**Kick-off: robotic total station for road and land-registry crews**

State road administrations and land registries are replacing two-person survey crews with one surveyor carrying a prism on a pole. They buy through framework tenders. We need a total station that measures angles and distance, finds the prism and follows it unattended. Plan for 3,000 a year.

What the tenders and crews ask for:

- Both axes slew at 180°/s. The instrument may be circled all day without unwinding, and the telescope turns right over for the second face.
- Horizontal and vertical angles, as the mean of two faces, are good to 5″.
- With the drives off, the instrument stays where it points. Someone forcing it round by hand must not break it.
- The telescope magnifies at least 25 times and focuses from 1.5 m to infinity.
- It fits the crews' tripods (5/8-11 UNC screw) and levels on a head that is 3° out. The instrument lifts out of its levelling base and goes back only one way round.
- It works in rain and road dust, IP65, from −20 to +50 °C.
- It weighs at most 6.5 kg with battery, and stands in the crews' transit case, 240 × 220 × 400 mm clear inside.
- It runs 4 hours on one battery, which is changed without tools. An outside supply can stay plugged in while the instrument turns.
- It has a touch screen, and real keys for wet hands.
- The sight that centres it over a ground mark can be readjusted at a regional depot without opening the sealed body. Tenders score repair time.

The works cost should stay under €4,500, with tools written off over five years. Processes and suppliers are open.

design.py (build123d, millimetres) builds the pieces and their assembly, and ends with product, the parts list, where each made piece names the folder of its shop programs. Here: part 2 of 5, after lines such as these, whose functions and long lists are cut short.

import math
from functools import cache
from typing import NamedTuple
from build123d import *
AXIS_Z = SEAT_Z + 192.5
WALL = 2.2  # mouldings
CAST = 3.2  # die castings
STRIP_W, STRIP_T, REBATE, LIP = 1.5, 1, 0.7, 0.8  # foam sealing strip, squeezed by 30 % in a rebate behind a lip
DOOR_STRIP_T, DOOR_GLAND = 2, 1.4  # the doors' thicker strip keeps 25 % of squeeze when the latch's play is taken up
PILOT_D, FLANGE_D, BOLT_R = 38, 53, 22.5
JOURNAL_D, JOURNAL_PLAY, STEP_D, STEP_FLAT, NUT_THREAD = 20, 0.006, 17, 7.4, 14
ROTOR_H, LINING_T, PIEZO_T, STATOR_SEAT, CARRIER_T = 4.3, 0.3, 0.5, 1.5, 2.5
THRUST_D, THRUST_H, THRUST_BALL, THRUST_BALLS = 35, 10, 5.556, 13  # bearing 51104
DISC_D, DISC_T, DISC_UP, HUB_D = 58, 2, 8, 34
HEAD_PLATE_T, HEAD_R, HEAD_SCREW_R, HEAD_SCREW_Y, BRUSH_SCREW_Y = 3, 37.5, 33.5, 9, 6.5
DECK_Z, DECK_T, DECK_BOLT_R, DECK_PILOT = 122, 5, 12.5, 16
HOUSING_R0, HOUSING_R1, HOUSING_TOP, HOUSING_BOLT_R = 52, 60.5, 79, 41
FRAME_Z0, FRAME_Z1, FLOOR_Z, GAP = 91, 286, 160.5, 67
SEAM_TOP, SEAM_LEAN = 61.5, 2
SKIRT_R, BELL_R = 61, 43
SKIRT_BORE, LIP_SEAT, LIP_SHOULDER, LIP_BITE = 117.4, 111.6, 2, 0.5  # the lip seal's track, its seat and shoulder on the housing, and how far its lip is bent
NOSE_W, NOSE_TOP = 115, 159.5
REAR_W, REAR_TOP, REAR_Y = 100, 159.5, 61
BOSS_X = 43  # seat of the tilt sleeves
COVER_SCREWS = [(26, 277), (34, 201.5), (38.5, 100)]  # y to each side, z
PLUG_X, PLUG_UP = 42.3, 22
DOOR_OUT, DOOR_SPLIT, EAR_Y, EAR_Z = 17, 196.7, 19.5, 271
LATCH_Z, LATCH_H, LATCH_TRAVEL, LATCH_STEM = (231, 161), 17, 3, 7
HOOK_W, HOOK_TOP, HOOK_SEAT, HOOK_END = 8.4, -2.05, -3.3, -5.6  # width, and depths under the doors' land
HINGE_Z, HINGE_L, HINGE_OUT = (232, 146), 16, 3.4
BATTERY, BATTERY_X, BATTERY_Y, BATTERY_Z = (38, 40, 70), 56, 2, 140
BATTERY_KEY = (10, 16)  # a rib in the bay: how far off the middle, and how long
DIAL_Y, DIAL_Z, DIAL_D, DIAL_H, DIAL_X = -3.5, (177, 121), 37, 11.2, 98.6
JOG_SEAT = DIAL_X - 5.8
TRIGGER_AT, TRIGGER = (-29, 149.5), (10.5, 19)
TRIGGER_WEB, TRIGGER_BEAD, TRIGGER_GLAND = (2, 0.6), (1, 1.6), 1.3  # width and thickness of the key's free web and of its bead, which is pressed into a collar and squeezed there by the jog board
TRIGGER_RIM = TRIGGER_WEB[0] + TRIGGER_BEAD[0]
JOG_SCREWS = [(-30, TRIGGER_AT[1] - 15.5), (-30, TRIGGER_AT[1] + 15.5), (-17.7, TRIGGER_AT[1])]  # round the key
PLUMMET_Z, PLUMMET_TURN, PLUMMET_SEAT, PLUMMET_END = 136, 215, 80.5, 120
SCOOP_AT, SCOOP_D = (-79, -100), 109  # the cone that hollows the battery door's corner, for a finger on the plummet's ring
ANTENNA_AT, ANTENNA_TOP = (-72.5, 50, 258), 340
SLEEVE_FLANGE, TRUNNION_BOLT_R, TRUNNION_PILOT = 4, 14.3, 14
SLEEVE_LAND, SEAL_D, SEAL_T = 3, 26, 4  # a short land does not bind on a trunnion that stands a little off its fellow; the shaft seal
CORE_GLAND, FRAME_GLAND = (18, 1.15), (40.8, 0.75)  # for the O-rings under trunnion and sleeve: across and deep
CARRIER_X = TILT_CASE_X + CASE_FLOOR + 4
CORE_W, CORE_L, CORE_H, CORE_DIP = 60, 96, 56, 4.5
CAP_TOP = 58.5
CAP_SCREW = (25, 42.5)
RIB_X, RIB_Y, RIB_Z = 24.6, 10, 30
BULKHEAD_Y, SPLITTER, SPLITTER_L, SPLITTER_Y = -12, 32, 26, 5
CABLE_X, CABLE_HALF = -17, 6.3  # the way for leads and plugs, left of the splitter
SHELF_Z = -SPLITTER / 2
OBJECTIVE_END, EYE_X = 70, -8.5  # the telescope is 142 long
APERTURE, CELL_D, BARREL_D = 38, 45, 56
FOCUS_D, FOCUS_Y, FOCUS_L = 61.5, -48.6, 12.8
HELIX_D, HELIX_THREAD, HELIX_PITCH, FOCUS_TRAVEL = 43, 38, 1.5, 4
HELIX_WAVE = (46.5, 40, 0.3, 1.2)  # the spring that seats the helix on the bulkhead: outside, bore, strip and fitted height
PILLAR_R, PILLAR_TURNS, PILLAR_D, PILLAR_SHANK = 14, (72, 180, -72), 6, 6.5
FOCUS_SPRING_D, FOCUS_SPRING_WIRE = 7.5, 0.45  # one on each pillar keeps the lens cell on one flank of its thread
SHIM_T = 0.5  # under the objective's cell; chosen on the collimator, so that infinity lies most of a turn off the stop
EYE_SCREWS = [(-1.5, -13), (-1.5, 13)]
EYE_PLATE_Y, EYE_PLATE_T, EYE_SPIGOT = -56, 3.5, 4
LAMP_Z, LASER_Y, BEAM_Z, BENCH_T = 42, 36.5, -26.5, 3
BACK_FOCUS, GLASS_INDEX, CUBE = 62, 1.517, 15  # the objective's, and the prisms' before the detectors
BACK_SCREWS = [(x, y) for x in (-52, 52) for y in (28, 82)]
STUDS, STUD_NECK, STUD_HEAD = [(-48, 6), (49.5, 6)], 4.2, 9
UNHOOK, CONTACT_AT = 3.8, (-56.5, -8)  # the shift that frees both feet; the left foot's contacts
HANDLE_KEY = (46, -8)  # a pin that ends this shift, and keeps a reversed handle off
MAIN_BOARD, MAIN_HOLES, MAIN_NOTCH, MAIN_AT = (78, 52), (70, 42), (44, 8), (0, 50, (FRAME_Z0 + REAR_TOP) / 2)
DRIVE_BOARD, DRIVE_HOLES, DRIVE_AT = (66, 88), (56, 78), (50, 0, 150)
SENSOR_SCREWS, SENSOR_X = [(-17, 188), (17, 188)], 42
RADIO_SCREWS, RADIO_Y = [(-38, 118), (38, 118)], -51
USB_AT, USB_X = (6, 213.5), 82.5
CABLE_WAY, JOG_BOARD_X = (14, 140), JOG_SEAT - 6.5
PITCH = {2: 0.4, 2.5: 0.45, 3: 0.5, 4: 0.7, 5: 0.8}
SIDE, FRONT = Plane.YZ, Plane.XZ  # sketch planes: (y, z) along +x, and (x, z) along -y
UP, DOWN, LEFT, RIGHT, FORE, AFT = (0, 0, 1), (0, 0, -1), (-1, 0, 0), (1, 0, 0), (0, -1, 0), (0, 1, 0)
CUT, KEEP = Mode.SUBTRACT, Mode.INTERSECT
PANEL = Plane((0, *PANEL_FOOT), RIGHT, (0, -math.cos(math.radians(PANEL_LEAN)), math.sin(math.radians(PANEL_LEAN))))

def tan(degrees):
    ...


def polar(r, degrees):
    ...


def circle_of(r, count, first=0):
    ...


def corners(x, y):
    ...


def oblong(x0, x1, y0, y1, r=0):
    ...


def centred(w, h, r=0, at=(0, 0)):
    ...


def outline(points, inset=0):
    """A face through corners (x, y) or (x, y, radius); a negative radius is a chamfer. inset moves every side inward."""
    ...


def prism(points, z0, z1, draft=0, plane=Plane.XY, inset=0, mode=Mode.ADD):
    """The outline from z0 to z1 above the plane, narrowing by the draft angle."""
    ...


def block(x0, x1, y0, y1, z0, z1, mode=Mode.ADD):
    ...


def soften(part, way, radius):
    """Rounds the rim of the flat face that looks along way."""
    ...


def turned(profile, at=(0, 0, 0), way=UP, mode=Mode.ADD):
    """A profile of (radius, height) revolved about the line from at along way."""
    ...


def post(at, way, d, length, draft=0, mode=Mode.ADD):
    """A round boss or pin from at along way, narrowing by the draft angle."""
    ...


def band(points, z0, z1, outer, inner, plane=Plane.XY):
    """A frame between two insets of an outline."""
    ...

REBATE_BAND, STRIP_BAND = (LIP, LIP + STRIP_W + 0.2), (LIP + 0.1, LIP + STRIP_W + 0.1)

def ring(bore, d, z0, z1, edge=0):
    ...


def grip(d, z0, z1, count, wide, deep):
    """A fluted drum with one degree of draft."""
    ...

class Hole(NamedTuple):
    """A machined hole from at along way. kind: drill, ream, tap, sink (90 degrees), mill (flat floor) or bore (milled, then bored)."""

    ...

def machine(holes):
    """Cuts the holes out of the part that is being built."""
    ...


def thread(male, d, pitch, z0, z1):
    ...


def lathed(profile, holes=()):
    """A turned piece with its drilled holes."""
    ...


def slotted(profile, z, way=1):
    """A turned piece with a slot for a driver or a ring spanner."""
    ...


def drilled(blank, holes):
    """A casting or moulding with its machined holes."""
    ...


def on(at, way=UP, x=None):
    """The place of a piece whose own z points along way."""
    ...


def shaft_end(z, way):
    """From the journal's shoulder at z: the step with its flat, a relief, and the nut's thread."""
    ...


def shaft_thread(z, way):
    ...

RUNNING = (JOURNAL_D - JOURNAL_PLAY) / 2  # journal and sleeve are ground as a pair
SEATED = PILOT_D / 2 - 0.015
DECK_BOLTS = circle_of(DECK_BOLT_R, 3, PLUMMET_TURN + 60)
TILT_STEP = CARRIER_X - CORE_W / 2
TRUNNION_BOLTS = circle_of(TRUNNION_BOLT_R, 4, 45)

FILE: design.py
TRUNNION = [(4, -4, -0.3), (TRUNNION_PILOT / 2 - 0.015, -4, -0.5), (TRUNNION_PILOT / 2 - 0.015, 0), (18.6, 0), (18.6, 3, -0.2), (RUNNING, 3), (RUNNING, TILT_STEP, -0.3), *shaft_end(TILT_STEP, 1), (4, TILT_STEP + 7.5, -0.3)]
TRUNNION_HOLES = [hole for x, y in TRUNNION_BOLTS for hole in (Hole("drill", (x, y, 3), DOWN, 3.4, 3), Hole("sink", (x, y, 3), DOWN, 6.8, 0))]
SLEEVE_END = CORE_W / 2 + 3.3 - BOSS_X
TILT_RACE = CARRIER_X - THRUST_H - BOSS_X
LAND_START = TILT_RACE - SLEEVE_LAND - 0.3
# Sleeve and trunnion are of one steel, so their play is the same in frost; the relief between seal and land holds the grease
TILT_SLEEVE = [(JOURNAL_D / 2, LAND_START), (10.4, LAND_START - 0.4), (10.4, SLEEVE_END + SEAL_T), (SEAL_D / 2, SLEEVE_END + SEAL_T), (SEAL_D / 2, SLEEVE_END, -0.4), (SEATED, SLEEVE_END, -0.6), (SEATED, 0),
               (FLANGE_D / 2, 0), (FLANGE_D / 2, SLEEVE_FLANGE, -0.3), (SEATED, SLEEVE_FLANGE), (SEATED, SLEEVE_FLANGE + HEAD_PLATE_T, -0.3),
               (THRUST_D / 2 + 0.3, SLEEVE_FLANGE + HEAD_PLATE_T), (THRUST_D / 2 + 0.3, TILT_RACE), (JOURNAL_D / 2, TILT_RACE, -0.3)]
TILT_SLEEVE_HOLES = [Hole("drill", (x, y, SLEEVE_FLANGE), DOWN, 3.4, SLEEVE_FLANGE) for x, y in circle_of(BOLT_R, 4, 45)]
TRUNNION_THREADS = [shaft_thread(TILT_STEP, 1)]


def make_trunnion():
    with BuildPart() as trunnion:
        turned(TRUNNION)
        block(STEP_FLAT, 12, -8, 8, TILT_STEP, TILT_STEP + CARRIER_T, CUT)
        machine(TRUNNION_HOLES)
    return trunnion.part


def make_tilt_sleeve():
    return lathed(TILT_SLEEVE, TILT_SLEEVE_HOLES)


# ======== Frame

def seam(z):
    """Where the frame ends and a side cover begins."""
    return SEAM_TOP + (FRAME_Z1 - z) * tan(SEAM_LEAN)


def shoulder(z):
    """0 up to the tilt axis, 1 at the top: there the uprights draw in."""
    return max(z - AXIS_Z, 0) / (FRAME_Z1 - AXIS_Z)


def depth(z):
    """Half the depth of an upright."""
    return 46 - 0.044 * (z - FRAME_Z0) - 9.4 * shoulder(z) ** 2.6


LEVELS = range(FRAME_Z0 - 5, FRAME_Z1 + 6, 17)


def upright_face(inset=0):
    """An upright seen from the side."""
    sides = [Edge.make_spline([(s * (depth(z) - inset), z) for z in LEVELS]) for s in (-1, 1)]
    return Face(Wire([*sides, *(Edge.make_line(sides[0] @ end, sides[1] @ end) for end in (0, 1))]))


def beyond_seam(out=0, side=1):
    """All that lies further out than the seam plane moved so far, seen from the front."""
    return [(side * (seam(0) + out), 0), (side * 160, 0), (side * 160, 400), (side * (seam(400) + out), 400)]


def bell(wall=0):
    """The room for the pan encoder, or its outside."""
    top = DECK_Z + 1 + wall * 1.6
    with BuildPart() as room:
        turned([(0, FRAME_Z0 - 1), (BELL_R + wall, FRAME_Z0 - 1), (BELL_R + wall - 1.5, top, 3 + wall), (0, top)])
        if wall:
            prism([(-60, 80), (60, 80), (60, top - 1.8), (0, top - 0.3), (-60, top - 1.8)], -60, 60, plane=SIDE, mode=KEEP)  # draft for the slides
    return room.part


def side_room(side, wall=CAST):
    """The hollow of an upright, open toward its cover."""
    inner, outer = GAP / 2 + 0.8 + wall, 75
    with BuildPart() as room:
        loft([SIDE.offset(side * inner) * upright_face(wall + 0.8), SIDE.offset(side * outer) * upright_face(wall - 0.3)], ruled=True)
        prism([(side * (inner + 0.1), FRAME_Z0 + wall + 0.8, 2), (side * outer, FRAME_Z0 + wall - 0.3), (side * outer, FRAME_Z1 - wall + 0.3), (side * (inner + 0.9), FRAME_Z1 - wall - 0.8, 2)], -60, 60, plane=FRONT, mode=KEEP)
    return room.part


def side_pocket(side):
    """That hollow less the bosses which stand in it."""
    way, root = (side, 0, 0), side * (GAP / 2 + 2)
    with BuildPart() as pocket:
        add(side_room(side))
        add(bell(CAST), mode=CUT)
        post((root, 0, AXIS_Z), way, FLANGE_D + 1.5, BOSS_X + 0.5 - abs(root), 3, CUT)
        for y, z in COVER_SCREWS:
            for s in (-1, 1):
                prism(oblong(*sorted((s * (y - 2.7), s * (y + 12))), z - 2.7, z + (2.7 if z < EAR_Z else 8), 2.5), side * 72, root, -0.7, SIDE, mode=CUT)
                if z < FLOOR_Z:  # the land for the cover's seal in the corner
                    prism(oblong(*sorted((s * (y + 2.7), s * (y + 12))), z - 12, z), side * 72, root, -0.7, SIDE, mode=CUT)
        x, y = STUDS[side > 0]
        prism(centred(9, 12, 2, (y, FRAME_Z1)), side * 76, root, -1, SIDE, mode=CUT)  # pad for the handle stud
        if side > 0:
            for y, z in corners(DRIVE_HOLES[0] / 2, DRIVE_HOLES[1] / 2):
                post((DRIVE_AT[0], y, DRIVE_AT[2] + z), LEFT, 6, DRIVE_AT[0] - root, -2, CUT)
        else:
            for y, z in SENSOR_SCREWS:
                post((-SENSOR_X - 0.4, y, z), RIGHT, 8, SENSOR_X + 0.4 + root, -3, CUT)
    return pocket.part


def tunnel(toward):
    """The room between the uprights' feet, and the bay in front of it (-1) or behind (1)."""
    plane = FRONT if toward < 0 else Plane((0, 0, 0), LEFT, AFT)
    wide, top, reach = (NOSE_W, NOSE_TOP, 1.9) if toward < 0 else (REAR_W, REAR_TOP, 0.8)
    with BuildPart() as room:
        prism(oblong(-wide / 2, wide / 2, FRAME_Z0, top, 6), 40, 100, -1, plane, CAST + reach)
        extrude(SIDE * upright_face(-0.05), 80, both=True, mode=CUT)
        prism(oblong(-GAP / 2 + CAST - 0.3, GAP / 2 - CAST + 0.3, FRAME_Z0 + CAST + 2.9, top - CAST - 2.9, 2), 0, 48, -1, plane)
        add(bell(CAST), mode=CUT)
        if toward < 0:
            for x, y in BACK_SCREWS:
                z = PANEL.from_local_coords((x, y, 0)).Z - 1.3
                prism(oblong(*sorted((math.copysign(abs(x) - 3, x), math.copysign(70, x))), z - 4, z + (4 if y < 50 else 12), 2), 101, 40, -0.8, plane, mode=CUT)
            for x, z in RADIO_SCREWS:
                post((x, RADIO_Y, z), AFT, 6, 9, -3, CUT)
        else:
            for x, z in rear_screws():
                prism(centred(14, 14, 3, (x + math.copysign(4, x), z + math.copysign(4, z - MAIN_AT[2]))), 70, 40, -1, plane, mode=CUT)
            for x, z in corners(MAIN_HOLES[0] / 2, MAIN_HOLES[1] / 2):
                post((x, MAIN_AT[1], MAIN_AT[2] + z), FORE, 6, 9, -3, CUT)
    return room.part


def rear_screws():
    return [(x, MAIN_AT[2] + z) for x, z in corners(REAR_W / 2 - 5, (REAR_TOP - FRAME_Z0) / 2 - 5)]


def plummet_at(r, across=0):
    x, y = polar(r, PLUMMET_TURN)
    u, v = polar(across, PLUMMET_TURN + 90)
    return x + u, y + v, PLUMMET_Z


PLUMMET_OUT, PLUMMET_IN = (*polar(1, PLUMMET_TURN), 0), (*polar(-1, PLUMMET_TURN), 0)


def plummet_core(mode=CUT):
    """Takes the lump out of the plummet's boss."""
    return prism(centred(7.6, 13, 3.6, (-47.2, PLUMMET_Z)), -70, -56, 2, SIDE, mode=mode)


@cache
def frame_casting():
    half, flare = GAP / 2, (FRAME_Z1 + 10 - FLOOR_Z) * tan(0.7)
    with BuildPart() as frame:
        extrude(SIDE * upright_face(), 80, both=True)
        prism([(-half, FLOOR_Z, 4), (half, FLOOR_Z, 4), (half + flare, FRAME_Z1 + 10), (-half - flare, FRAME_Z1 + 10)], -60, 60, plane=FRONT, mode=CUT)
        fillet([e for e in frame.edges() if abs((e @ 0.5).X) < 40 and FLOOR_Z - 1 < (e @ 0.5).Z < FRAME_Z1 and abs((e @ 0.5).Y) > 20], 2.5)
        prism([(-seam(FRAME_Z0), FRAME_Z0), (seam(FRAME_Z0), FRAME_Z0), (SEAM_TOP, FRAME_Z1 - 0.4), (SEAM_TOP - 4, FRAME_Z1), (4 - SEAM_TOP, FRAME_Z1), (-SEAM_TOP, FRAME_Z1 - 0.4)],
              -60, 60, plane=FRONT, mode=KEEP)
        with BuildPart():  # the nose that carries the panel
            prism(oblong(-NOSE_W / 2, NOSE_W / 2, FRAME_Z0 + 0.1, NOSE_TOP, 3), 40, 95, 1, FRONT)
            split(bisect_by=PANEL, keep=Keep.BOTTOM)
        prism(oblong(-REAR_W / 2, REAR_W / 2, FRAME_Z0 + 0.1, REAR_TOP, 4), -40, -REAR_Y, 1, FRONT)
        with BuildPart():  # the plummet's boss
            prism(oblong(-seam(PLUMMET_Z) + 0.8, -NOSE_W / 2 + 2, PLUMMET_Z - 11, PLUMMET_Z + 11, 3), 42, 60, 2, FRONT)
            split(bisect_by=Plane(plummet_at(PLUMMET_SEAT), z_dir=PLUMMET_OUT), keep=Keep.BOTTOM)
        turned([(SKIRT_R - 3.7, FRAME_Z0 + 0.5), (SKIRT_R - 3.7, FRAME_Z0), (SKIRT_R - 2.9, HOUSING_TOP + 0.6), (SKIRT_R - 0.5, HOUSING_TOP + 0.6), (SKIRT_R - 0.2, FRAME_Z0), (SKIRT_R - 0.2, FRAME_Z0 + 0.5)])
        for side in (-1, 1):
            add(side_pocket(side), mode=CUT)
            add(tunnel(side), mode=CUT)
            post((side * (BOSS_X + 1), 0, AXIS_Z), (-side, 0, 0), PILOT_D - 0.8, 12, 2, CUT)
        add(bell(), mode=CUT)
        plummet_core()
        post((0, 0, DECK_Z + 1.5), DOWN, HUB_D + 2, 2, 5)  # pad for the pan shaft
    return frame.part


SLEEVE_BOLTS = circle_of(BOLT_R, 4, 45)
SLIP_LEAD = polar(26, 90)  # the slip ring's plug of 11 x 2.8 passes here
FRAME_HOLES = [
    Hole("mill", (0, 0, DECK_Z - 1), UP, HUB_D + 5, 1),
    Hole("bore", (0, 0, DECK_Z), UP, DECK_PILOT, DECK_T + 1.5),
    Hole("mill", (*SLIP_LEAD, DECK_Z - 1), UP, 13, DECK_T + 2.5),
    Hole("mill", (0, 0, HOUSING_TOP + 0.6), UP, SKIRT_BORE, 7),
    Hole("drill", (*HANDLE_KEY, FRAME_Z1), DOWN, 3.1, 4.2),
    *[Hole("tap", (x, y, FRAME_Z1), DOWN, 4, 7.5) for x, y in STUDS],
    Hole("drill", (*CONTACT_AT, FRAME_Z1), DOWN, 6, 4.5),
    *[hole for s in (-1, 1) for hole in (
        Hole("mill", (s * (BOSS_X + 1), 0, AXIS_Z), (-s, 0, 0), FLANGE_D + 3, 1),
        Hole("mill", (s * BOSS_X, 0, AXIS_Z), (-s, 0, 0), PILOT_D - 0.4, 9.5),
        Hole("mill", (s * BOSS_X, 0, AXIS_Z), (-s, 0, 0), *FRAME_GLAND),
        *[Hole("tap", (s * BOSS_X, y, AXIS_Z + z), (-s, 0, 0), 3, 5.8, True) for y, z in SLEEVE_BOLTS],
        *[Hole("tap", (s * (seam(z) + 0.1), k * y, z), (-s, 0, 0), 2.5, 8, True) for y, z in COVER_SCREWS for k in (-1, 1)],
        Hole("mill", (s * 39.5, *CABLE_WAY), (-s, 0, 0), 16, 10))],  # cable ways
    Hole("bore", (BOSS_X, 0, AXIS_Z), LEFT, PILOT_D, 2 * BOSS_X),  # both seats in line
    *[Hole("tap", (DRIVE_AT[0], y, DRIVE_AT[2] + z), LEFT, 2.5, 5.2, True) for y, z in corners(DRIVE_HOLES[0] / 2, DRIVE_HOLES[1] / 2)],
    *[hole for y, z in SENSOR_SCREWS for hole in (  # faced in the set-up of the trunnion seats; the sensor is swung to zero in its holes
        Hole("mill", (-SENSOR_X - 0.4, y, z), RIGHT, 10, 0.4), Hole("tap", (-SENSOR_X, y, z), RIGHT, 2.5, 5.2, True))],
    *[Hole("tap", (x, REAR_Y, z), FORE, 2.5, 6.5, True) for x, z in rear_screws()],
    *[Hole("tap", (x, MAIN_AT[1], MAIN_AT[2] + z), FORE, 2.5, 5.2, True) for x, z in corners(MAIN_HOLES[0] / 2, MAIN_HOLES[1] / 2)],
    *[Hole("tap", (x, RADIO_Y, z), AFT, 2.5, 5.2, True) for x, z in RADIO_SCREWS],
    *[hole for z in (AXIS_Z - PLUG_UP, AXIS_Z + PLUG_UP) for hole in (
        Hole("mill", (PLUG_X, -depth(z) - 1, z), AFT, 6.4, 1.6), Hole("tap", (PLUG_X, 0.6 - depth(z), z), AFT, 3, 4.2))],
    *[Hole("tap", tuple(PANEL.from_local_coords((x, y, 0))), tuple(-PANEL.z_dir), 3, 7, True) for x, y in BACK_SCREWS],
]
DECK_TOP, DRIVER_WAY = DECK_Z + DECK_T + 0.8, 9.5
FRAME_JIG_HOLES = [
    *[hole for x, y in DECK_BOLTS for hole in (Hole("drill", (x, y, FLOOR_Z), DOWN, DRIVER_WAY, 8), Hole("drill", (x, y, DECK_TOP), DOWN, 4.5, 6), Hole("sink", (x, y, DECK_TOP), DOWN, 9.2, 0))],
    Hole("ream", plummet_at(PLUMMET_SEAT + 1), PLUMMET_IN, 12, 52),
]


def make_frame():
    return drilled(frame_casting(), FRAME_HOLES + FRAME_JIG_HOLES)


# ======== Side covers and doors

def cover_corner(z):
    return 89.5 - 0.04 * (z - FRAME_Z0) - 1.8 * shoulder(z) ** 2


def cover_face(z):
    return 100 - 0.036 * (z - FRAME_Z0) - 2.8 * shoulder(z) ** 2


def cover_crease(z):
    return 26.5 - 0.028 * (z - FRAME_Z0) - 5 * shoulder(z) ** 2


@cache
def cover_body(side, wall=0):
    """The outside of a side cover, or with a wall the room in it; it reaches in past the seam."""
    def section(z):
        half = [(seam(z) - 6, depth(z) + 0.3, 0), (cover_corner(z), depth(z) - 1.1, 3), (cover_face(z), cover_crease(z), 6)]
        return Pos(0, 0, z) * outline([(side * x, -y, r) for x, y, r in half] + [(side * x, y, r) for x, y, r in half[::-1]], wall)

    with BuildPart() as body:
        loft([section(z) for z in LEVELS])
        ends = [(50, FRAME_Z0 - 0.3), (86, FRAME_Z0 + 0.6, 40), (104, FRAME_Z0 + 3), (104, FRAME_Z1 - 7), (80, FRAME_Z1 - 1, 40), (50, FRAME_Z1)]
        prism([(side * x, *rest) for x, *rest in ends], -60, 60, plane=FRONT, inset=wall, mode=KEEP)
        loft([SIDE.offset(side * x) * outline(oblong(-half, half, low, 320, r), wall) for x, half, low, r in ((52, 51.6, 86.6, 4.5), (104, 48, 90, 17))], ruled=True, mode=KEEP)  # rounds the lower corners
    return body.part


def seam_band(side, z0, z1, outer, inner):
    """A frame along a cover's rim, between two heights over the seam."""
    plane = Plane((side * seam(0), 0, 0), AFT, (side, 0, tan(SEAM_LEAN)))
    rim = [section(cover_body(side, inset), plane, mode=Mode.PRIVATE).face().outer_wire() for inset in (outer, inner)]
    return extrude(Face(rim[0], rim[1:]).moved(Pos(plane.z_dir * z0)), z1 - z0, dir=plane.z_dir, mode=Mode.PRIVATE)


@cache
def cover_rebate(side):
    return seam_band(side, -0.5, REBATE, *REBATE_BAND)


def make_cover_seal(side):
    """The left strip ends on the plummet's tube."""
    with BuildPart() as seal:
        add(seam_band(side, REBATE - STRIP_T, REBATE, *STRIP_BAND))
        if side < 0:
            post(plummet_at(60), PLUMMET_OUT, 11.5, 40, mode=CUT)
    return seal.part


def screw_tubes(side, screws, length):
    """Bosses along x for the cover screws, each tied to the side wall."""
    for y, z in screws:
        for s in (-1, 1):
            prism(oblong(*sorted((s * (y - 3.6), s * (y + 12))), z - 3.6, z + 3.6, 3.4), side * 50, side * length, -0.6, SIDE, mode=CUT)


def screw_seat(z):
    """Where the head of a cover screw bears."""
    return seam(z) + 14


def screw_ways(side):
    for y, z in COVER_SCREWS:
        for s in (-1, 1):
            post((side * screw_seat(z), s * y, z), (side, 0, 0), 5, 25, -0.6, CUT)
            post((side * 55, s * y, z), (side, 0, 0), 3.6, 32, 0.5, CUT)


def dial_boss(z, wall=0):
    top = JOG_SEAT if wall else DIAL_X - 0.5
    turned([(0, 84), (26.5 - wall, 84), (26.5 - wall - (top - 84) * 0.4, top, 1), (0, top)], (0, DIAL_Y, z), RIGHT)


def height_mark(side):
    """The dimple and two ticks on the tilt axis to which the instrument's height is measured."""
    post((side * (cover_face(AXIS_Z) - 0.5), 0, AXIS_Z), (side, 0, 0), 1.2, 1, -30, CUT)
    for y in (-6.5, 6.5):
        prism(centred(7, 0.5, 0, (y, AXIS_Z)), side * (cover_face(AXIS_Z) - 0.3), side * (cover_face(AXIS_Z) + 0.5), -20, SIDE, mode=CUT)


def right_cover_body(wall=0):
    with BuildPart() as body:
        add(cover_body(1, wall))
        for z in DIAL_Z:
            dial_boss(z, wall)
    return body.part


def trigger_edge(more=0):
    return centred(TRIGGER[0] + 2 * more, TRIGGER[1] + 2 * more, 5 + more, TRIGGER_AT)


def trigger_collar():
    """Its rebate takes the key's bead; inside it the web flexes."""
    with BuildPart(mode=Mode.PRIVATE) as collar:
        prism(trigger_edge(TRIGGER_RIM + 1.2), JOG_BOARD_X + 0.1, 100, -1, SIDE)
        prism(trigger_edge(TRIGGER_RIM - 0.1), JOG_BOARD_X, JOG_BOARD_X + TRIGGER_GLAND, 1, SIDE, mode=CUT)
        prism(trigger_edge(TRIGGER_WEB[0]), JOG_BOARD_X, 101, 1, SIDE, mode=CUT)
    return collar.part


def make_right_cover():
    with BuildPart() as cover:
        add(right_cover_body())
        prism(oblong(DIAL_Y - 1, DIAL_Y + 1, DIAL_Z[1] + DIAL_D / 2, DIAL_Z[0] - DIAL_D / 2), cover_face(DIAL_Z[0]) - 1, DIAL_X + 0.3, 10, SIDE)  # the rib between the dials
        with BuildPart(mode=CUT):
            add(right_cover_body(WALL))
            screw_tubes(1, COVER_SCREWS, 104)
            for z in DIAL_Z:
                post((JOG_SEAT, DIAL_Y, z), RIGHT, 38, 6, -20, CUT)
            add(trigger_collar(), mode=CUT)
            for y, z in JOG_SCREWS:
                post((JOG_BOARD_X, y, z), RIGHT, 5, 12, -1, CUT)
        prism(beyond_seam(), -70, 70, plane=FRONT, mode=KEEP)
        add(cover_rebate(1), mode=CUT)
        screw_ways(1)
        for z in DIAL_Z:
            post((JOG_SEAT + 2, DIAL_Y, z), RIGHT, 33, 6, -5, CUT)
            post((DIAL_X - 0.5, DIAL_Y, z), RIGHT, DIAL_D + 1, 3, -10, CUT)
            post((JOG_SEAT - 1, DIAL_Y, z), RIGHT, 7.2, 4, -1, CUT)  # for the bush of an 11 mm encoder
        height_mark(1)
        for y, z in JOG_SCREWS:
            post((JOG_BOARD_X, y, z), RIGHT, 1.85, 5.5, 0.5, CUT)
        prism(centred(TRIGGER[0] + 0.3, TRIGGER[1] + 0.3, 5, TRIGGER_AT), 86, 104, -1, SIDE, mode=CUT)
    return cover.part


def door_x(z):
    """The face on which the doors lie."""
    return -seam(z) - DOOR_OUT


def ear(grow=0):
    """The left cover's top corner, which reaches out past the upper door, seen from the side."""
    return oblong(-60, grow - EAR_Y, EAR_Z - grow, 300, 4 + grow)


def latch_place(z):
    """A latch's own x lies along its travel, from the door's front edge."""
    return land_place(0.9 - depth(z), z)


def land_place(y, z):
    """On the face that the doors lie on, with its own z pointing out."""
    return on((door_x(z), y, z), (-1, 0, tan(SEAM_LEAN)), AFT)


def hinge_at(z):
    return door_x(z), depth(z) + HINGE_OUT, z


ANTENNA_PAD = depth(ANTENNA_AT[2]) + 0.5


def battery_box(wall=0, reach=95, mode=CUT):
    return prism(centred(BATTERY[1] + 0.6 + 2 * wall, BATTERY[2] + 0.6 + 2 * wall, 3 + wall, (BATTERY_Y, BATTERY_Z)), wall - BATTERY_X, -reach, -0.8, SIDE, mode=mode)


def left_cover_moulding():
    with BuildPart() as cover:
        add(cover_body(-1))
        with BuildPart(mode=CUT):  # where the doors lie
            prism(beyond_seam(DOOR_OUT, -1), -70, 70, plane=FRONT)
            prism(ear(), -70, -105, 1, SIDE, mode=CUT)
        with BuildPart(mode=CUT):
            add(cover_body(-1, WALL))
            prism(beyond_seam(DOOR_OUT - 2, -1), -70, 70, plane=FRONT, mode=CUT)
            screw_tubes(-1, COVER_SCREWS, 104)
            battery_box(2)
            for y in (-15, 15):
                post((-75, USB_AT[0] + y, USB_AT[1]), LEFT, 5, 6, -1, CUT)
        for y in (-15, 15):
            post((-USB_X, USB_AT[0] + y, USB_AT[1]), RIGHT, 5, 2.5, -3)
        prism(centred(4.2, 11, 0.5, (ANTENNA_PAD - 2.1, ANTENNA_AT[2])), -55, ANTENNA_AT[0] - 5.3, 0.5, SIDE, -0.15)
        for z in HINGE_Z:
            x, y, _ = hinge_at(z)
            for s in (-1, 1):
                with BuildPart():
                    middle = z + s * (HINGE_L / 2 + 1.65)
                    prism([(-55, y - 5), (x + 0.5, y - 5), (x + 0.5, y - 2.9), (x - 2.9, y - 2.6, 2.6), (x - 2.9, y + 2.7, 2.6), (-55, y + 3.3)], middle - 3, middle + 3)
                    prism(centred(30, 2.9, 0, (y, middle)), x - 3, -55, -0.8, SIDE, mode=KEEP)
        prism(beyond_seam(0, -1), -70, 70, plane=FRONT, mode=KEEP)
        battery_box(2, 72, Mode.ADD)
        add(cover_rebate(-1), mode=CUT)
        screw_ways(-1)
        battery_box()
        prism(centred(BATTERY[1] + 1, BATTERY[2] + 1, 3), -1.2, 0.3, -45, Plane(land_place(BATTERY_Y, BATTERY_Z)), mode=CUT)  # leads the battery in
        prism(centred(2, 5, 0.5, (BATTERY_Y + BATTERY_KEY[0], BATTERY_Z - BATTERY[2] / 2 - 0.8)), 0.5 - BATTERY_X, -BATTERY_X - BATTERY_KEY[1], 0.8, SIDE)
        prism(centred(20, 8, 1, (BATTERY_Y, BATTERY_Z + 24)), -50, -60, -1, SIDE, mode=CUT)  # for the contact block
        for z in LATCH_Z:
            prism(oblong(5.2 - depth(z), 18.6 - depth(z), z - 5.8, z + 5.8, 0.6), door_x(z) + 3, door_x(z) - 1, -1, SIDE, mode=CUT)
        for y in (-15, 15):
            post((-USB_X, USB_AT[0] + y, USB_AT[1]), RIGHT, 1.85, 6.3, 0.5, CUT)
        post((-75, *USB_AT), LEFT, 6, 9, -1, CUT)  # cable way
        post(plummet_at(60), PLUMMET_OUT, 17.6, 40, mode=CUT)
    return cover.part


LEFT_COVER_HOLES = [
    *[Hole("drill", (*hinge_at(z)[:2], z + s * (HINGE_L / 2 + 3.3)), (0, 0, -s), 2, 3.3) for z in HINGE_Z for s in (-1, 1)],
    Hole("drill", (ANTENNA_AT[0], ANTENNA_PAD + 0.1, ANTENNA_AT[2]), FORE, 6.5, 4.4),
]


def make_left_cover():
    return drilled(left_cover_moulding(), LEFT_COVER_HOLES)


BAY_RIM, PORT_RIM = (BATTERY[1] + 9, BATTERY[2] + 8, 4.5), (44, 24, 4.5)  # the doors' sealing collars


def make_door_seal():
    return band(centred(*BAY_RIM), 0, DOOR_STRIP_T, 0, STRIP_W)


def make_port_seal():
    return band(centred(*PORT_RIM), 0, DOOR_STRIP_T, 0, STRIP_W)


def door_collar(upper):
    rim = centred(*PORT_RIM, USB_AT) if upper else centred(*BAY_RIM, (BATTERY_Y, BATTERY_Z))
    with BuildPart(mode=Mode.PRIVATE) as collar:
        prism(rim, -80, -102, -0.6, SIDE, 0.1)
        prism(rim, -80, -102, 0.6, SIDE, STRIP_W - 0.1, CUT)
        prism(beyond_seam(DOOR_OUT + DOOR_GLAND, -1), -70, 70, plane=FRONT, mode=KEEP)
    return collar.part


def door_span(upper):
    return (DOOR_SPLIT + 0.3, 300) if upper else (80, DOOR_SPLIT - 0.3)


def door_body(upper, wall=0):
    with BuildPart() as body:
        add(cover_body(-1, wall))
        prism(oblong(-70, 70, *door_span(upper)), -78, -105, 1, SIDE, wall, KEEP)
        if upper:
            prism(ear(0.4 + wall), -76, -105, -1, SIDE, mode=CUT)
        else:
            post((SCOOP_AT[0], SCOOP_AT[1], PLUMMET_Z), LEFT, SCOOP_D + 2.3 * wall, 20, -30, CUT)
    return body.part


def door_holes(upper):
    x, y, z = hinge_at(HINGE_Z[not upper])
    return [Hole("drill", (x, y, z + HINGE_L / 2), DOWN, 2.15, HINGE_L)]


def door_moulding(upper):
    z, (x, y, hinge_z) = LATCH_Z[not upper], hinge_at(HINGE_Z[not upper])
    latch, knuckle = Plane(latch_place(z)), (hinge_z - HINGE_L / 2, hinge_z + HINGE_L / 2)
    with BuildPart() as shell:
        add(door_body(upper))
        with BuildPart(mode=CUT):
            add(door_body(upper, 2))
            add(door_collar(upper), mode=CUT)
            if not upper:
                for rib in (-22, 22):  # they keep the battery in
                    prism(centred(24, 1.2, 0, (BATTERY_Y, BATTERY_Z + rib)), -BATTERY_X - BATTERY[0] - 0.2, -100, -1, SIDE, mode=CUT)
            prism(centred(22, LATCH_H + 3.6, 2, (5.5, 0)), -3, 20, -3, latch, mode=CUT)
        prism([(x + 1, y - 5), (x - 2.6, y - 5), (x - 2.9, y + 2.7, 2), (x - 1.6, y + 7), (x + 1, y + 7.2)], *knuckle)
        prism(beyond_seam(DOOR_OUT + 0.1, -1), -70, 70, plane=FRONT, mode=KEEP)
        post((x, y, knuckle[0]), UP, 5.4, HINGE_L)
        prism(centred(20, LATCH_H + 0.4, 1, (4.7, 0)), 2, 20, -3, latch, mode=CUT)  # the latch's recess
        loft([latch.offset(h) * outline(oblong(x, 20 - x, -half, half, 0.5)) for h, x, half in ((0.3, 5.5, 5.75), (HOOK_TOP + 0.15, 5.7, HOOK_W / 2))], ruled=True)  # rails for its hook; they centre the door
        prism(oblong(LATCH_STEM - 2.5, LATCH_STEM + 2.5 + LATCH_TRAVEL, -2.65, 2.65, 0.4), -3, 3, 0, latch, mode=CUT)
        if upper:
            height_mark(-1)
    return shell.part


def make_port_door():
    return drilled(door_moulding(True), door_holes(True))


def make_battery_door():
    return drilled(door_moulding(False), door_holes(False))


# ======== Telescope; its origin is where the axes meet

PILLARS = [polar(PILLAR_R, turn) for turn in PILLAR_TURNS]  # across the line of sight, x toward the left
PILLAR_SCREW_Y = BULKHEAD_Y + 3.5


def dip(z, grow=0):
    """The lowered middle of the core's sides, into which a cap's tongue reaches."""
    return [(-38 - grow, z + CORE_DIP + 0.5), (-30 - grow, z - grow), (30 + grow, z - grow), (38 + grow, z + CORE_DIP + 0.5)]


def core_hollow(way):
    """The hollow above (1) or below (-1) the shelf, without ribs."""
    prism(oblong(-26.4, 26.4, -44, 42.3, 2), way * 32, SHELF_Z - 1.5 - way * 0.01, 1.2)

@cache
def core_casting():
    top = CORE_H / 2
    with BuildPart() as core:
        for way in (-1, 1):
            prism(centred(CORE_W + 0.9, CORE_L + 0.9, 4), 0, way * top, 1)
        for side in (-1, 1):
            for way in (-1, 1):
                prism([(y, way * z) for y, z in dip(top - CORE_DIP)], side * 20, side * 35, plane=SIDE, mode=CUT)
        for way in (-1, 1):
            with BuildPart(mode=CUT):
                core_hollow(way)
                for x, y in corners(*CAP_SCREW):
                    prism(centred(12, 12, 3, (x + math.copysign(3.3, x), y + math.copysign(3.3, y))), way * 33, SHELF_Z - 1.5 - way, -1.2, mode=CUT)
                prism(oblong(-30, 30, BULKHEAD_Y + 0.3, BULKHEAD_Y + 3), way * 33, SHELF_Z - 1.5 - way, -1, mode=CUT)
        for way in (-1, 1):
            for x, y in corners(RIB_X, RIB_Y):
                prism(centred(5.2, 5.6, 1, (x, y)), way * RIB_Z, SHELF_Z - 1.5, -0.8)
        with BuildPart():
            prism(oblong(-27, 27, BULKHEAD_Y + 2, 16), SHELF_Z - 3.4, SHELF_Z)
            for way in (-1, 1):
                prism(oblong(-29, CABLE_X, -CABLE_HALF, CABLE_HALF, 1.5), SHELF_Z - 1.5, SHELF_Z - 1.5 + 3 * way, -3, mode=CUT)
            prism(centred(6, 60, 0, (-PILLARS[2][0], 0)), SHELF_Z - 1.4, SHELF_Z + 0.1, -20, mode=CUT)  # the way for the lowest pillar's screw
    return core.part


CORE_HOLES = [
    *[hole for s in (-1, 1) for hole in (
        Hole("mill", (s * (CORE_W / 2 + 1), 0, 0), (-s, 0, 0), 38, 1),
        Hole("mill", (s * CORE_W / 2, 0, 0), (-s, 0, 0), TRUNNION_PILOT - 0.4, 6),
        Hole("mill", (s * CORE_W / 2, 0, 0), (-s, 0, 0), *CORE_GLAND),
        *[Hole("tap", (s * CORE_W / 2, y, z), (-s, 0, 0), 3, 5.8, True) for y, z in TRUNNION_BOLTS],
        *[Hole("tap", (x, y, s * CORE_H / 2), (0, 0, -s), 2, 5.5, True) for x, y in corners(*CAP_SCREW)],
        *[Hole("tap", (x, y, s * RIB_Z), (0, 0, -s), 2, 6, True) for x, y in corners(RIB_X, RIB_Y)],
        Hole("tap", (0, CORE_L / 2 - 3, s * CORE_H / 2), (0, 0, -s), 3, 6.5))],  # set screws of the objective cell
    Hole("bore", (CORE_W / 2, 0, 0), LEFT, TRUNNION_PILOT, CORE_W),  # both seats in line
    Hole("mill", (0, CORE_L / 2 + 1, 0), FORE, BARREL_D + 1, 1),
    Hole("bore", (0, CORE_L / 2, 0), FORE, CELL_D, 9.5),
    Hole("bore", (0, -CORE_L / 2 - 1, 0), AFT, HELIX_D + 0.1, 10.5),
    Hole("mill", (0, BULKHEAD_Y - 1.5, 0), AFT, HELIX_D + 0.1, 1.5),
    Hole("mill", (0, BULKHEAD_Y, 0), AFT, 21, 5),
]
CORE_JIG_HOLES = [hole for x, z in PILLARS for hole in (Hole("drill", (-x, PILLAR_SCREW_Y, z), FORE, 3.2, 3.7), Hole("sink", (-x, PILLAR_SCREW_Y, z), FORE, 6.8, 0))]


def make_telescope_core():
    return drilled(core_casting(), CORE_HOLES + CORE_JIG_HOLES)


@cache
def scope_cap_body(wall=0):
    rows = [(CORE_H / 2 - CORE_DIP - 2, 60.3, 96.6), (34, 59.6, 94.6), (46, 58.2, 86.5), (CAP_TOP - wall, 55.6, 69 + 1.5 * wall)]
    with BuildPart() as body:
        loft([Pos(0, 0, z) * outline(centred(w, l, 4 + (z - 21) / 14), wall) for z, w, l in rows])
        soften(body, UP, 4.5 - wall)
    return body.part


SIGHT_SCREWS, CAP_FLOOR = [(-7.5, 19), (7.5, 19)], 33.5
SCALLOP = [(0, 0), (2.1, 0), (2.15, 2.5), (2.9, 8), (3.1, 26), (0, 26)]  # the flute that leads down to a cap's screw


def cap_parting():
    """All below a cap's rim, seen from the side."""
    (y0, _), low0, low1, (y1, _) = dip(CORE_H / 2 - CORE_DIP, -0.1)
    return [(-80, 0), (80, 0), (80, CORE_H / 2), (y1 - 0.8, CORE_H / 2), low1, low0, (y0 + 0.8, CORE_H / 2), (-80, CORE_H / 2)]


def rim_band(low, high, outer, inner):
    """A frame along a cap's stepped rim, between two heights over the core."""
    def below(lift):
        half = [(80, 0), (80, CORE_H / 2 + lift), (37.2, CORE_H / 2 + lift), (30, CORE_H / 2 - CORE_DIP + lift)]
        return half + [(-y, z) for y, z in half[::-1]]

    with BuildPart(mode=Mode.PRIVATE) as frame:
        add(scope_cap_body(outer))
        add(scope_cap_body(inner), mode=CUT)
        prism(below(high), -40, 40, plane=SIDE, mode=KEEP)
        prism(below(low), -40, 40, plane=SIDE, mode=CUT)
    return frame.part


def cap_rebate():
    return rim_band(-0.5, REBATE, *REBATE_BAND)


def make_cap_seal():
    return rim_band(REBATE - STRIP_T, REBATE, *STRIP_BAND)


def make_lower_cap():
    with BuildPart() as cap:
        add(scope_cap_body())
        with BuildPart(mode=CUT):
            add(scope_cap_body(2))
            for x, y in corners(*CAP_SCREW):
                prism(centred(14, 14, 3.7, (x + math.copysign(3.3, x), y + math.copysign(2.8, y))), 20, 60, -0.6, mode=CUT)
            for x, y in SIGHT_SCREWS:
                post((x, y, CAP_TOP - 7.5), UP, 4.6, 7.5, -1, CUT)
        prism(cap_parting(), -40, 40, plane=SIDE, mode=CUT)
        add(cap_rebate(), mode=CUT)
        for x, y in corners(*CAP_SCREW):
            turned(SCALLOP, (x, y, CAP_FLOOR), mode=CUT)
            post((x, y, CORE_H / 2 - 1), UP, 2.4, 8, 0.5, CUT)
        for x, y in SIGHT_SCREWS:
            post((x, y, CAP_TOP), DOWN, 1.85, 6, 0.5, CUT)
    return cap.part


def make_telescope_cap():
    with BuildPart() as cap:
        add(make_lower_cap())
        post((0, 38, LAMP_Z), AFT, 12, 12, -0.5, CUT)  # window of the guide light
    return cap.part


def make_sight():
    """A channel for the collimator rod, with two ears."""
    with BuildPart() as sight:
        prism(centred(8.4, 40, 1, (0, 5.5)), 0, 8, 2)
        soften(sight, UP, 0.7)
        prism(centred(20, 6, 2.9, (0, SIGHT_SCREWS[0][1])), 0, 1.5)
        prism(centred(5.2, 46, 0, (0, 5.5)), 0, 6.4, 1, mode=CUT)
        for x, y in SIGHT_SCREWS:
            post((x, y, 0), UP, 2.4, 2, mode=CUT)
    return sight.part


def make_focus_ring():
    with BuildPart() as focus:
        grip(FOCUS_D, 0, 9.5, 36, 2.6, 0.6)
        turned([(20, 9.5), (FOCUS_D / 2 - 1, 9.5), (FOCUS_D / 2 - 1.5, FOCUS_L, 1), (20, FOCUS_L)])
        turned([(0, 0), (27.5, 0), (27.5, 3), (27.7, 3), (27.9, FOCUS_L), (0, FOCUS_L)], mode=CUT)
    return focus.part


def make_eyepiece_cover():
    with BuildPart() as cover:
        post((0, 0, 0), UP, 55, 2.6, 1)
        for s in (-1, 1):
            prism(centred(15, 3, 0.6, (-2.5, s * 23)), 2.6, 7.5, 3)  # lugs for the diagonal eyepiece
        prism([(-10.5, 4), (-4, 7.6), (-10.5, 7.6)], -25, 25, plane=FRONT, mode=CUT)
        turned([(0, -1), (13.3, -1), (13.4, 1.6), (14.7, 1.6), (15, 3), (0, 3)], (-EYE_X, 0, 0), mode=CUT)
        for x, y in EYE_SCREWS:
            post((x, y, 1.2), UP, 4.2, 2, -1, CUT)
            post((x, y, 0), UP, 2.3, 2, mode=CUT)
    return cover.part


# ======== Optics of the telescope and the plummet but for their outer ends
# The objective of f 70 and the focusing lens of f -70 give f 132 at the reticle, and 30 power with the eyepiece of f 4.4.
# The lens has 8 of travel: infinity lies 1.3 behind its front stop, and 1.3 m lies 7.1 behind it.
# A dichroic splitter behind the objective sends the echo and the tracking light up to a cross prism, with a detector in the objective's focus on each side of it.

LENS_Y, GLASS_Y, LENS_D, GLASS_D = 21, 62, 40, 46
LENS_RIM, LENS_SAG, LENS_RING_Y = 9.3, 3.2, LENS_Y + 9.62
LENS_LAND, POTTING = 2, 0.5  # a short land centres the objective; beyond it the lens is potted in silicone, which fills the gap at every temperature
OBJECTIVE_CELL = [(APERTURE / 2, LENS_Y - 2), (CELL_D / 2 - 0.015, LENS_Y - 2, -0.6), (CELL_D / 2 - 0.015, CORE_L / 2 + SHIM_T), (BARREL_D / 2, CORE_L / 2 + SHIM_T), (BARREL_D / 2, OBJECTIVE_END, 1.5), (25, OBJECTIVE_END, -0.5),
                  (25, OBJECTIVE_END - 1.5), (24, OBJECTIVE_END - 1.5), (24, GLASS_Y + 2.5), (23.75, GLASS_Y + 2.5), (23.75, GLASS_Y + 1.5), (GLASS_D / 2 + 0.05, GLASS_Y + 1.5), (GLASS_D / 2 + 0.05, GLASS_Y),
                  (21.1, GLASS_Y), (21.1, LENS_Y + 13.5), (21, LENS_Y + 13.5), (21, LENS_Y + 9), (20.75, LENS_Y + 9), (20.75, LENS_Y + 8), (LENS_D / 2 + POTTING, LENS_Y + 8),
                  (LENS_D / 2 + POTTING, LENS_Y + LENS_LAND + POTTING), (LENS_D / 2 + 0.025, LENS_Y + LENS_LAND), (LENS_D / 2 + 0.025, LENS_Y), (APERTURE / 2, LENS_Y)]
OBJECTIVE_CELL_HOLES = [Hole("drill", (0, CELL_D / 2, LASER_Y), FORE, 5, 1.7)]
LENS_RING, GLASS_RING = ring(APERTURE, 42, 0, 3), ring(43, 48, 0, 3.3)
HELIX_END, HELIX_FLANGE, WAVE_FLOOR = BULKHEAD_Y - EYE_PLATE_Y - 0.2, BULKHEAD_Y - FOCUS_Y + 0.2, BULKHEAD_Y - EYE_PLATE_Y - HELIX_WAVE[3]
HELIX = [(HELIX_THREAD / 2, 0), (HELIX_D / 2, 0, -0.5), (HELIX_D / 2, 33.2), (20.3, 33.2), (20.3, 35.3), (HELIX_D / 2, 35.3), (HELIX_D / 2, HELIX_FLANGE), (27.47, HELIX_FLANGE, -0.4), (27.47, HELIX_END, -0.3),
         (HELIX_WAVE[0] / 2 + 0.25, HELIX_END), (HELIX_WAVE[0] / 2 + 0.25, WAVE_FLOOR), (19.2, WAVE_FLOOR, -0.3), (19.2, 18), (HELIX_THREAD / 2, 18)]
FOCUS_CELL = [(9.5, 0), (HELIX_THREAD / 2, 0, -0.5), (HELIX_THREAD / 2, 8, -0.5), (10.05, 8), (10.05, 1.5), (9.5, 1.5)]
# The cell slides on the first pillar; a plunger on the third turns it against the second, so it has no play
FOCUS_CELL_HOLES = [Hole(kind, (x, y, 8), DOWN, PILLAR_D + play, 8) for (x, y), kind, play in zip(PILLARS, ("ream", "drill", "drill"), (0, 0.2, 0.4))]
FOCUS_PLUNGER_HOLES = [Hole("drill", (-15, PILLARS[2][1], 4), RIGHT, 3.2, 9, True), Hole("tap", (-6, PILLARS[2][1], 4), RIGHT, 3, 8)]
PILLAR_L, GUIDE_R, GUIDE_L = BULKHEAD_Y - EYE_PLATE_Y - EYE_SPIGOT, PILLAR_D / 2 - 0.015, 8 + 2 * FOCUS_TRAVEL
PILLAR = [(0, 0), (GUIDE_R, 0, -0.2), (GUIDE_R, GUIDE_L), (PILLAR_SHANK / 2, GUIDE_L), (PILLAR_SHANK / 2, PILLAR_L, -0.2), (1.15, PILLAR_L), (1.15, PILLAR_L + 0.9), (1.5, PILLAR_L + 0.9), (1.5, PILLAR_L + 4, -0.3), (0, PILLAR_L + 4)]
PILLAR_HOLES = [Hole("tap", (0, 0, 0), UP, 3, 6, True), Hole("drill", (PILLAR_SHANK / 2, 0, PILLAR_L - 8), LEFT, 2, PILLAR_SHANK)]  # the cross hole takes a tommy bar
FOCUS_SPRING_L = PILLAR_L - FOCUS_TRAVEL - 8
EYE_PLATE = [(0, -EYE_SPIGOT), (19.15, -EYE_SPIGOT, -0.4), (19.15, -3.1), (18, -3.1), (18, -1), (19.15, -1), (19.15, 0), (27, 0, -0.3), (27, EYE_PLATE_T, -0.3), (0, EYE_PLATE_T)]
POCKET_D, POCKET_DEEP = 23, 2.6
EYE_PLATE_HOLES = [Hole("mill", (-EYE_X, 0, EYE_PLATE_T), DOWN, POCKET_D, POCKET_DEEP), Hole("drill", (-EYE_X, 0, EYE_PLATE_T - POCKET_DEEP), DOWN, 9, EYE_PLATE_T + EYE_SPIGOT - POCKET_DEEP),
                   *[Hole("tap", (x, y, EYE_PLATE_T), DOWN, 2, 5.5, True) for x, y in EYE_SCREWS], *[Hole("tap", (x, y, -EYE_SPIGOT), UP, 3, 4.8, True) for x, y in PILLARS]]
EYE_THREAD, EYE_PITCH, EYE_HOST, EYE_UP, DIOPTRE = 13, 0.5, 17, 5, 0.3  # an eyepiece screws so far in and out
EYE_STOP, RETICLE_SEAT = -1.3, -7.1
EYEPIECE_CELL = [(5.03, -5), (EYE_THREAD / 2, -5, -0.3), (EYE_THREAD / 2, EYE_STOP - 1 - DIOPTRE), (5.6, EYE_STOP - 1 - DIOPTRE), (5.6, EYE_STOP + 1 + DIOPTRE), (6.8, EYE_STOP + 1 + DIOPTRE),
                 (6.8, 0.5), (6.05, 0.5), (6.05, 1.9), (6.8, 1.9), (6.8, 3), (7.75, 3), (7.75, 7, -0.3), (4.25, 7, -0.4), (4.25, 5.5), (5.03, 5.5)]


def eyepiece_seat(z, floor=RETICLE_SEAT):
    """The end of a tube that takes an eyepiece at z: the O-ring's bore, the thread and the seat of the reticle or its cell."""
    return [(EYE_HOST / 2, z + 2.6, -0.3), (6.85, z + 2.6, -0.3), (6.85, z - 2.3), (EYE_THREAD / 2, z - 2.3), (EYE_THREAD / 2, z - 5.4), (6.25, z - 5.4), (6.25, z + floor)]


def eyepiece_thread(z):
    return thread(False, EYE_THREAD, EYE_PITCH, z - 2.3, z - 5.4)


def radial_taps(r, z, turns, depth):
    """M2 holes toward the axis, for set screws."""
    return [Hole("tap", (*polar(r, turn), z), (*polar(-1, turn), 0), 2, depth) for turn in turns]


# Four set screws centre each reticle's cell in its tube; the telescope's is turned upright before they are tightened, and the plummet's lie under its eye ring, which pulls off
CROSS, CELL_SCREW_Z = (0, 90, 180, 270), 3.2
RETICLE_TUBE = [(9.75, 0.05 - POCKET_DEEP), (POCKET_D / 2 - 0.02, 0.05 - POCKET_DEEP, -0.3), (POCKET_D / 2 - 0.02, 0), (13, 0), (13, EYE_UP, -0.5), (8.9, EYE_UP, -0.3), (8.9, -0.5), (9.75, -0.5)]  # knurled
RETICLE_TUBE_HOLES = radial_taps(13, CELL_SCREW_Z, CROSS, 4.2)
RETICLE_CELL = [(4.5, -POCKET_DEEP), (EYE_HOST / 2, -POCKET_DEEP, -0.4), *eyepiece_seat(EYE_UP), (4.5, EYE_UP + RETICLE_SEAT)]
RETICLE_CELL_HOLES = radial_taps(EYE_HOST / 2, EYE_UP + EYE_STOP, [45], 1.8)
PLUMMET_PRISM, TUBE_END, SLEEVE_L, DRAW_D, DRAW_PLAY, DRAW_TRAVEL = 8, 96, 10, 11, 0.008, 0.5
PLUMMET_EYE, KEY_Z, NUT_SCREW_Z, DRAW_FLOOR = PLUMMET_END - 7, TUBE_END - 2.5, TUBE_END + 3.4, TUBE_END - 9
PLUMMET_LENS, PLUMMET_BACK_FOCUS = (8, 3, 0.6), 20  # across, rim and bulge
PLUMMET_LENS_Z = PLUMMET_EYE + RETICLE_SEAT - DRAW_TRAVEL - PLUMMET_BACK_FOCUS - sum(PLUMMET_LENS[1:])
SPOT_CELL_D, SPOT_CELL_H, SPOT_FLOOR, SPOT_TURNS = 10.6, 2.8, 1.2, [turn + 20 for turn in CROSS]  # the plummet's reticle cell; its screws are turned so that a key passes the panel
SPOT_CELL_Z = PLUMMET_EYE + RETICLE_SEAT - SPOT_FLOOR
PLUMMET_TUBE = [(3.75, PLUMMET_PRISM / 2), (5.98, PLUMMET_PRISM / 2, -0.3), (5.98, PLUMMET_SEAT), (7.9, PLUMMET_SEAT), (7.9, PLUMMET_SEAT + SLEEVE_L), (8.5, PLUMMET_SEAT + SLEEVE_L), (8.5, TUBE_END, -0.3),
                (7.5, TUBE_END), (7.5, TUBE_END + 0.5), (6.7, TUBE_END + 0.5), (6.7, TUBE_END + 1.9), (7.5, TUBE_END + 1.9),
                (7.5, NUT_SCREW_Z - 1.03), (6.7, NUT_SCREW_Z - 1.03), (6.7, NUT_SCREW_Z + 1.03), (7.5, NUT_SCREW_Z + 1.03), (7.5, TUBE_END + 5),
                (DRAW_D / 2, TUBE_END + 5, -0.2), (DRAW_D / 2, DRAW_FLOOR), (4.025, DRAW_FLOOR, -0.3), (4.025, PLUMMET_LENS_Z), (3.75, PLUMMET_LENS_Z)]
PLUMMET_TUBE_HOLES = radial_taps(8.5, KEY_Z, [0], 3.1)
SPOT_CELL = [(3.5, 0), (SPOT_CELL_D / 2, 0, -0.2), (SPOT_CELL_D / 2, SPOT_CELL_H, -0.2), (4.05, SPOT_CELL_H), (4.05, SPOT_FLOOR), (3.5, SPOT_FLOOR)]
DRAW_R, DRAW_THREAD_Z, KEYWAY_W, KEYWAY_FLOOR = (DRAW_D - DRAW_PLAY) / 2, TUBE_END + 6.4, 2.1, 4.4  # a set screw in the keyway keeps the draw tube from turning, and ends its travel
DRAW_TUBE = [(3.5, TUBE_END - 8), (DRAW_R, TUBE_END - 8, -0.3), (DRAW_R, DRAW_THREAD_Z), (EYE_HOST / 2, DRAW_THREAD_Z, -0.3), *eyepiece_seat(PLUMMET_EYE, RETICLE_SEAT - SPOT_FLOOR), (3.5, SPOT_CELL_Z)]
DRAW_TUBE_HOLES = radial_taps(EYE_HOST / 2, PLUMMET_EYE + EYE_STOP, [0], 1.8)
DRAW_TUBE_JIG_HOLES = radial_taps(EYE_HOST / 2, SPOT_CELL_Z + SPOT_CELL_H / 2, SPOT_TURNS, 2.4)
NUT_END = TUBE_END + 8.6
PLUMMET_NUT = [(7.525, TUBE_END + 0.1, -0.3), (10, TUBE_END + 0.1, -0.3), (10, NUT_END, -0.3), (EYE_HOST / 2, NUT_END), (EYE_HOST / 2, DRAW_THREAD_Z - DRAW_TRAVEL - 0.1),
               (8.25, DRAW_THREAD_Z - DRAW_TRAVEL - 0.1), (8.25, TUBE_END + 4.8), (7.525, TUBE_END + 4.8)]
PLUMMET_NUT_HOLES = radial_taps(10, NUT_SCREW_Z, [0], 2.6)
OBJECTIVE_CELL_THREADS = [thread(False, 42, 0.5, LENS_Y + 13.5, LENS_Y + 9), thread(False, 48, 0.5, OBJECTIVE_END - 1.5, GLASS_Y + 2.5)]
LENS_RING_THREADS, GLASS_RING_THREADS = [thread(True, 42, 0.5, 3, 0)], [thread(True, 48, 0.5, 3.3, 0)]
HELIX_THREADS, FOCUS_CELL_THREADS = [thread(False, HELIX_THREAD, HELIX_PITCH, 0, 18)], [thread(True, HELIX_THREAD, HELIX_PITCH, 8, 0)]
PILLAR_THREADS = [thread(True, 3, PITCH[3], PILLAR_L + 4, PILLAR_L + 0.9)]
RETICLE_CELL_THREADS = [eyepiece_thread(EYE_UP)]
EYEPIECE_CELL_THREADS = [thread(True, EYE_THREAD, EYE_PITCH, -5, EYE_STOP - 1 - DIOPTRE)]
DRAW_TUBE_THREADS = [thread(True, EYE_HOST, EYE_PITCH, DRAW_THREAD_Z, NUT_END + 1.5), eyepiece_thread(PLUMMET_EYE)]
PLUMMET_NUT_THREADS = [thread(False, EYE_HOST, EYE_PITCH, NUT_END, DRAW_THREAD_Z - DRAW_TRAVEL - 0.1)]


def make_objective_cell():
    return lathed(OBJECTIVE_CELL, OBJECTIVE_CELL_HOLES)


def make_lens_ring():
    return slotted(LENS_RING, LENS_RING[2][1])


def make_glass_ring():
    return slotted(GLASS_RING, GLASS_RING[2][1])


def make_focus_helix():
    return lathed(HELIX)


def make_focus_cell():
    return lathed(FOCUS_CELL, FOCUS_CELL_HOLES + FOCUS_PLUNGER_HOLES)


def make_guide_pillar():
    return lathed(PILLAR, PILLAR_HOLES)


def make_focus_spring():
    return lathed(ring(FOCUS_SPRING_D - 2 * FOCUS_SPRING_WIRE, FOCUS_SPRING_D, 0, FOCUS_SPRING_L))


def make_eyepiece_plate():
    return lathed(EYE_PLATE, EYE_PLATE_HOLES)


def make_reticle_tube():
    return lathed(RETICLE_TUBE, RETICLE_TUBE_HOLES)


def make_reticle_cell():
    return lathed(RETICLE_CELL, RETICLE_CELL_HOLES)


def make_eyepiece_cell():
    return lathed(EYEPIECE_CELL)


def make_plummet_cell():
    return lathed(SPOT_CELL)


def make_plummet_tube():
    return lathed(PLUMMET_TUBE, PLUMMET_TUBE_HOLES)


def make_draw_tube():
    with BuildPart() as tube:
        turned(DRAW_TUBE)
        prism(centred(KEYWAY_W, 2 + 2 * DRAW_TRAVEL, 1, (0, KEY_Z)), KEYWAY_FLOOR, DRAW_D, plane=SIDE, mode=CUT)
        machine(DRAW_TUBE_HOLES + DRAW_TUBE_JIG_HOLES)
    return tube.part


def make_plummet_nut():
    return lathed(PLUMMET_NUT, PLUMMET_NUT_HOLES)


def make_eyepiece_ring():
    with BuildPart() as eye:
        grip(23.6, 0, 4.5, 14, 3.2, 0.4)
        turned([(0, 4.5), (11.2, 4.5), (10.9, 6.8, 0.8), (0, 6.8)])
        turned([(0, 0), (9, 0), (8.95, 2.6), (7.83, 2.6), (7.79, 7), (0, 7)], mode=CUT)
    return eye.part


def make_plummet_ring():
    with BuildPart() as focus:
        grip(29.5, 0, 5, 18, 2.8, 0.7)
        turned([(0, 5), (13.8, 5), (11.8, 8.5, 1), (0, 8.5)])
        turned([(11.3, 0), (12.7, 0), (12.6, 4), (11.4, 5.2)], mode=CUT)
        post((0, 0, 0), UP, 20.2, 9, 0.5, CUT)
    return focus.part


def make_plummet_eye_ring():
    with BuildPart() as eye:
        grip(21.6, 0, 11, 14, 1.8, 0.5)
        turned([(0, 11), (10, 11), (9.8, 14.5, 1), (0, 14.5)])
        turned([(0, 0), (9.1, 0), (9, 10.5), (7.73, 10.5, -0.3), (7.69, 14.5), (0, 14.5)], mode=CUT)  # a push fit on the eyepiece
    return eye.part


# Upper bench: the cross prism, and a detector on each side; oversize holes let each be brought into focus and onto the line of sight
BENCH_W, DETECTOR, DETECTOR_SPAN, DETECTOR_SUNK = 54.4, (13, 6, 14), 19.5, 2
TO_CUBE = LENS_Y - SPLITTER_Y - SPLITTER_L / 2 + (SPLITTER_L + SPLITTER) / 2 / GLASS_INDEX + RIB_Z + BENCH_T - SPLITTER / 2  # the light's way, as in air
DETECTOR_OUT = round(CUBE / 2 + BACK_FOCUS - TO_CUBE - CUBE / GLASS_INDEX, 1) + DETECTOR[1] / 2 - DETECTOR_SUNK
DETECTOR_SCREWS = [(x, SPLITTER_Y + y) for x, y in corners(DETECTOR_SPAN / 2, DETECTOR_OUT)]
# Lower bench: the laser shines through the attenuator and a combiner, which adds the tracking beam; a mirror that rocks on a ball sends both up to the prism on the front glass
LASER_AT, FILTER_Y, COMBINER_Y, COMBINER, EMITTER_X = 3, 17, 24.5, 7, -16
LASER_SPAN, FILTER_SPAN, EMITTER_SPAN = 17, 15, 12
MODULE_SCREWS = [spot for s in (-1, 1) for spot in ((s * LASER_SPAN / 2, LASER_AT), (s * FILTER_SPAN / 2, FILTER_Y), (EMITTER_X, COMBINER_Y + s * EMITTER_SPAN / 2))]
PIVOT_Y, PIVOT_BALL, PIVOT_SEAT, MOUNT_W, MIRROR_T = 25, 3, 2.5, 16, 1
MOUNT_SCREWS = [(x, PIVOT_Y + y) for x, y in circle_of(6.5, 3, 90)]
MOUNT_GAP = math.sqrt(PIVOT_BALL ** 2 - PIVOT_SEAT ** 2)
MOUNT_Z, MIRROR_BACK = -RIB_Z - BENCH_T - MOUNT_GAP, BEAM_Z - MIRROR_T * math.sqrt(2)
MIRROR_MOUNT = [(17, MOUNT_Z - 3), (LASER_Y + 4.5, MOUNT_Z - 3), (LASER_Y + 4.5, MIRROR_BACK + 3.5), (LASER_Y + 3.5, MIRROR_BACK + 3.5), (LASER_Y - 2, MIRROR_BACK - 2), (LASER_Y - 2, MOUNT_Z), (17, MOUNT_Z)]
MIRROR_MOUNT_HOLES = [Hole("drill", (x, y, MOUNT_Z), DOWN, PIVOT_SEAT, 3) for x, y in [(0, PIVOT_Y), *MOUNT_SCREWS]]
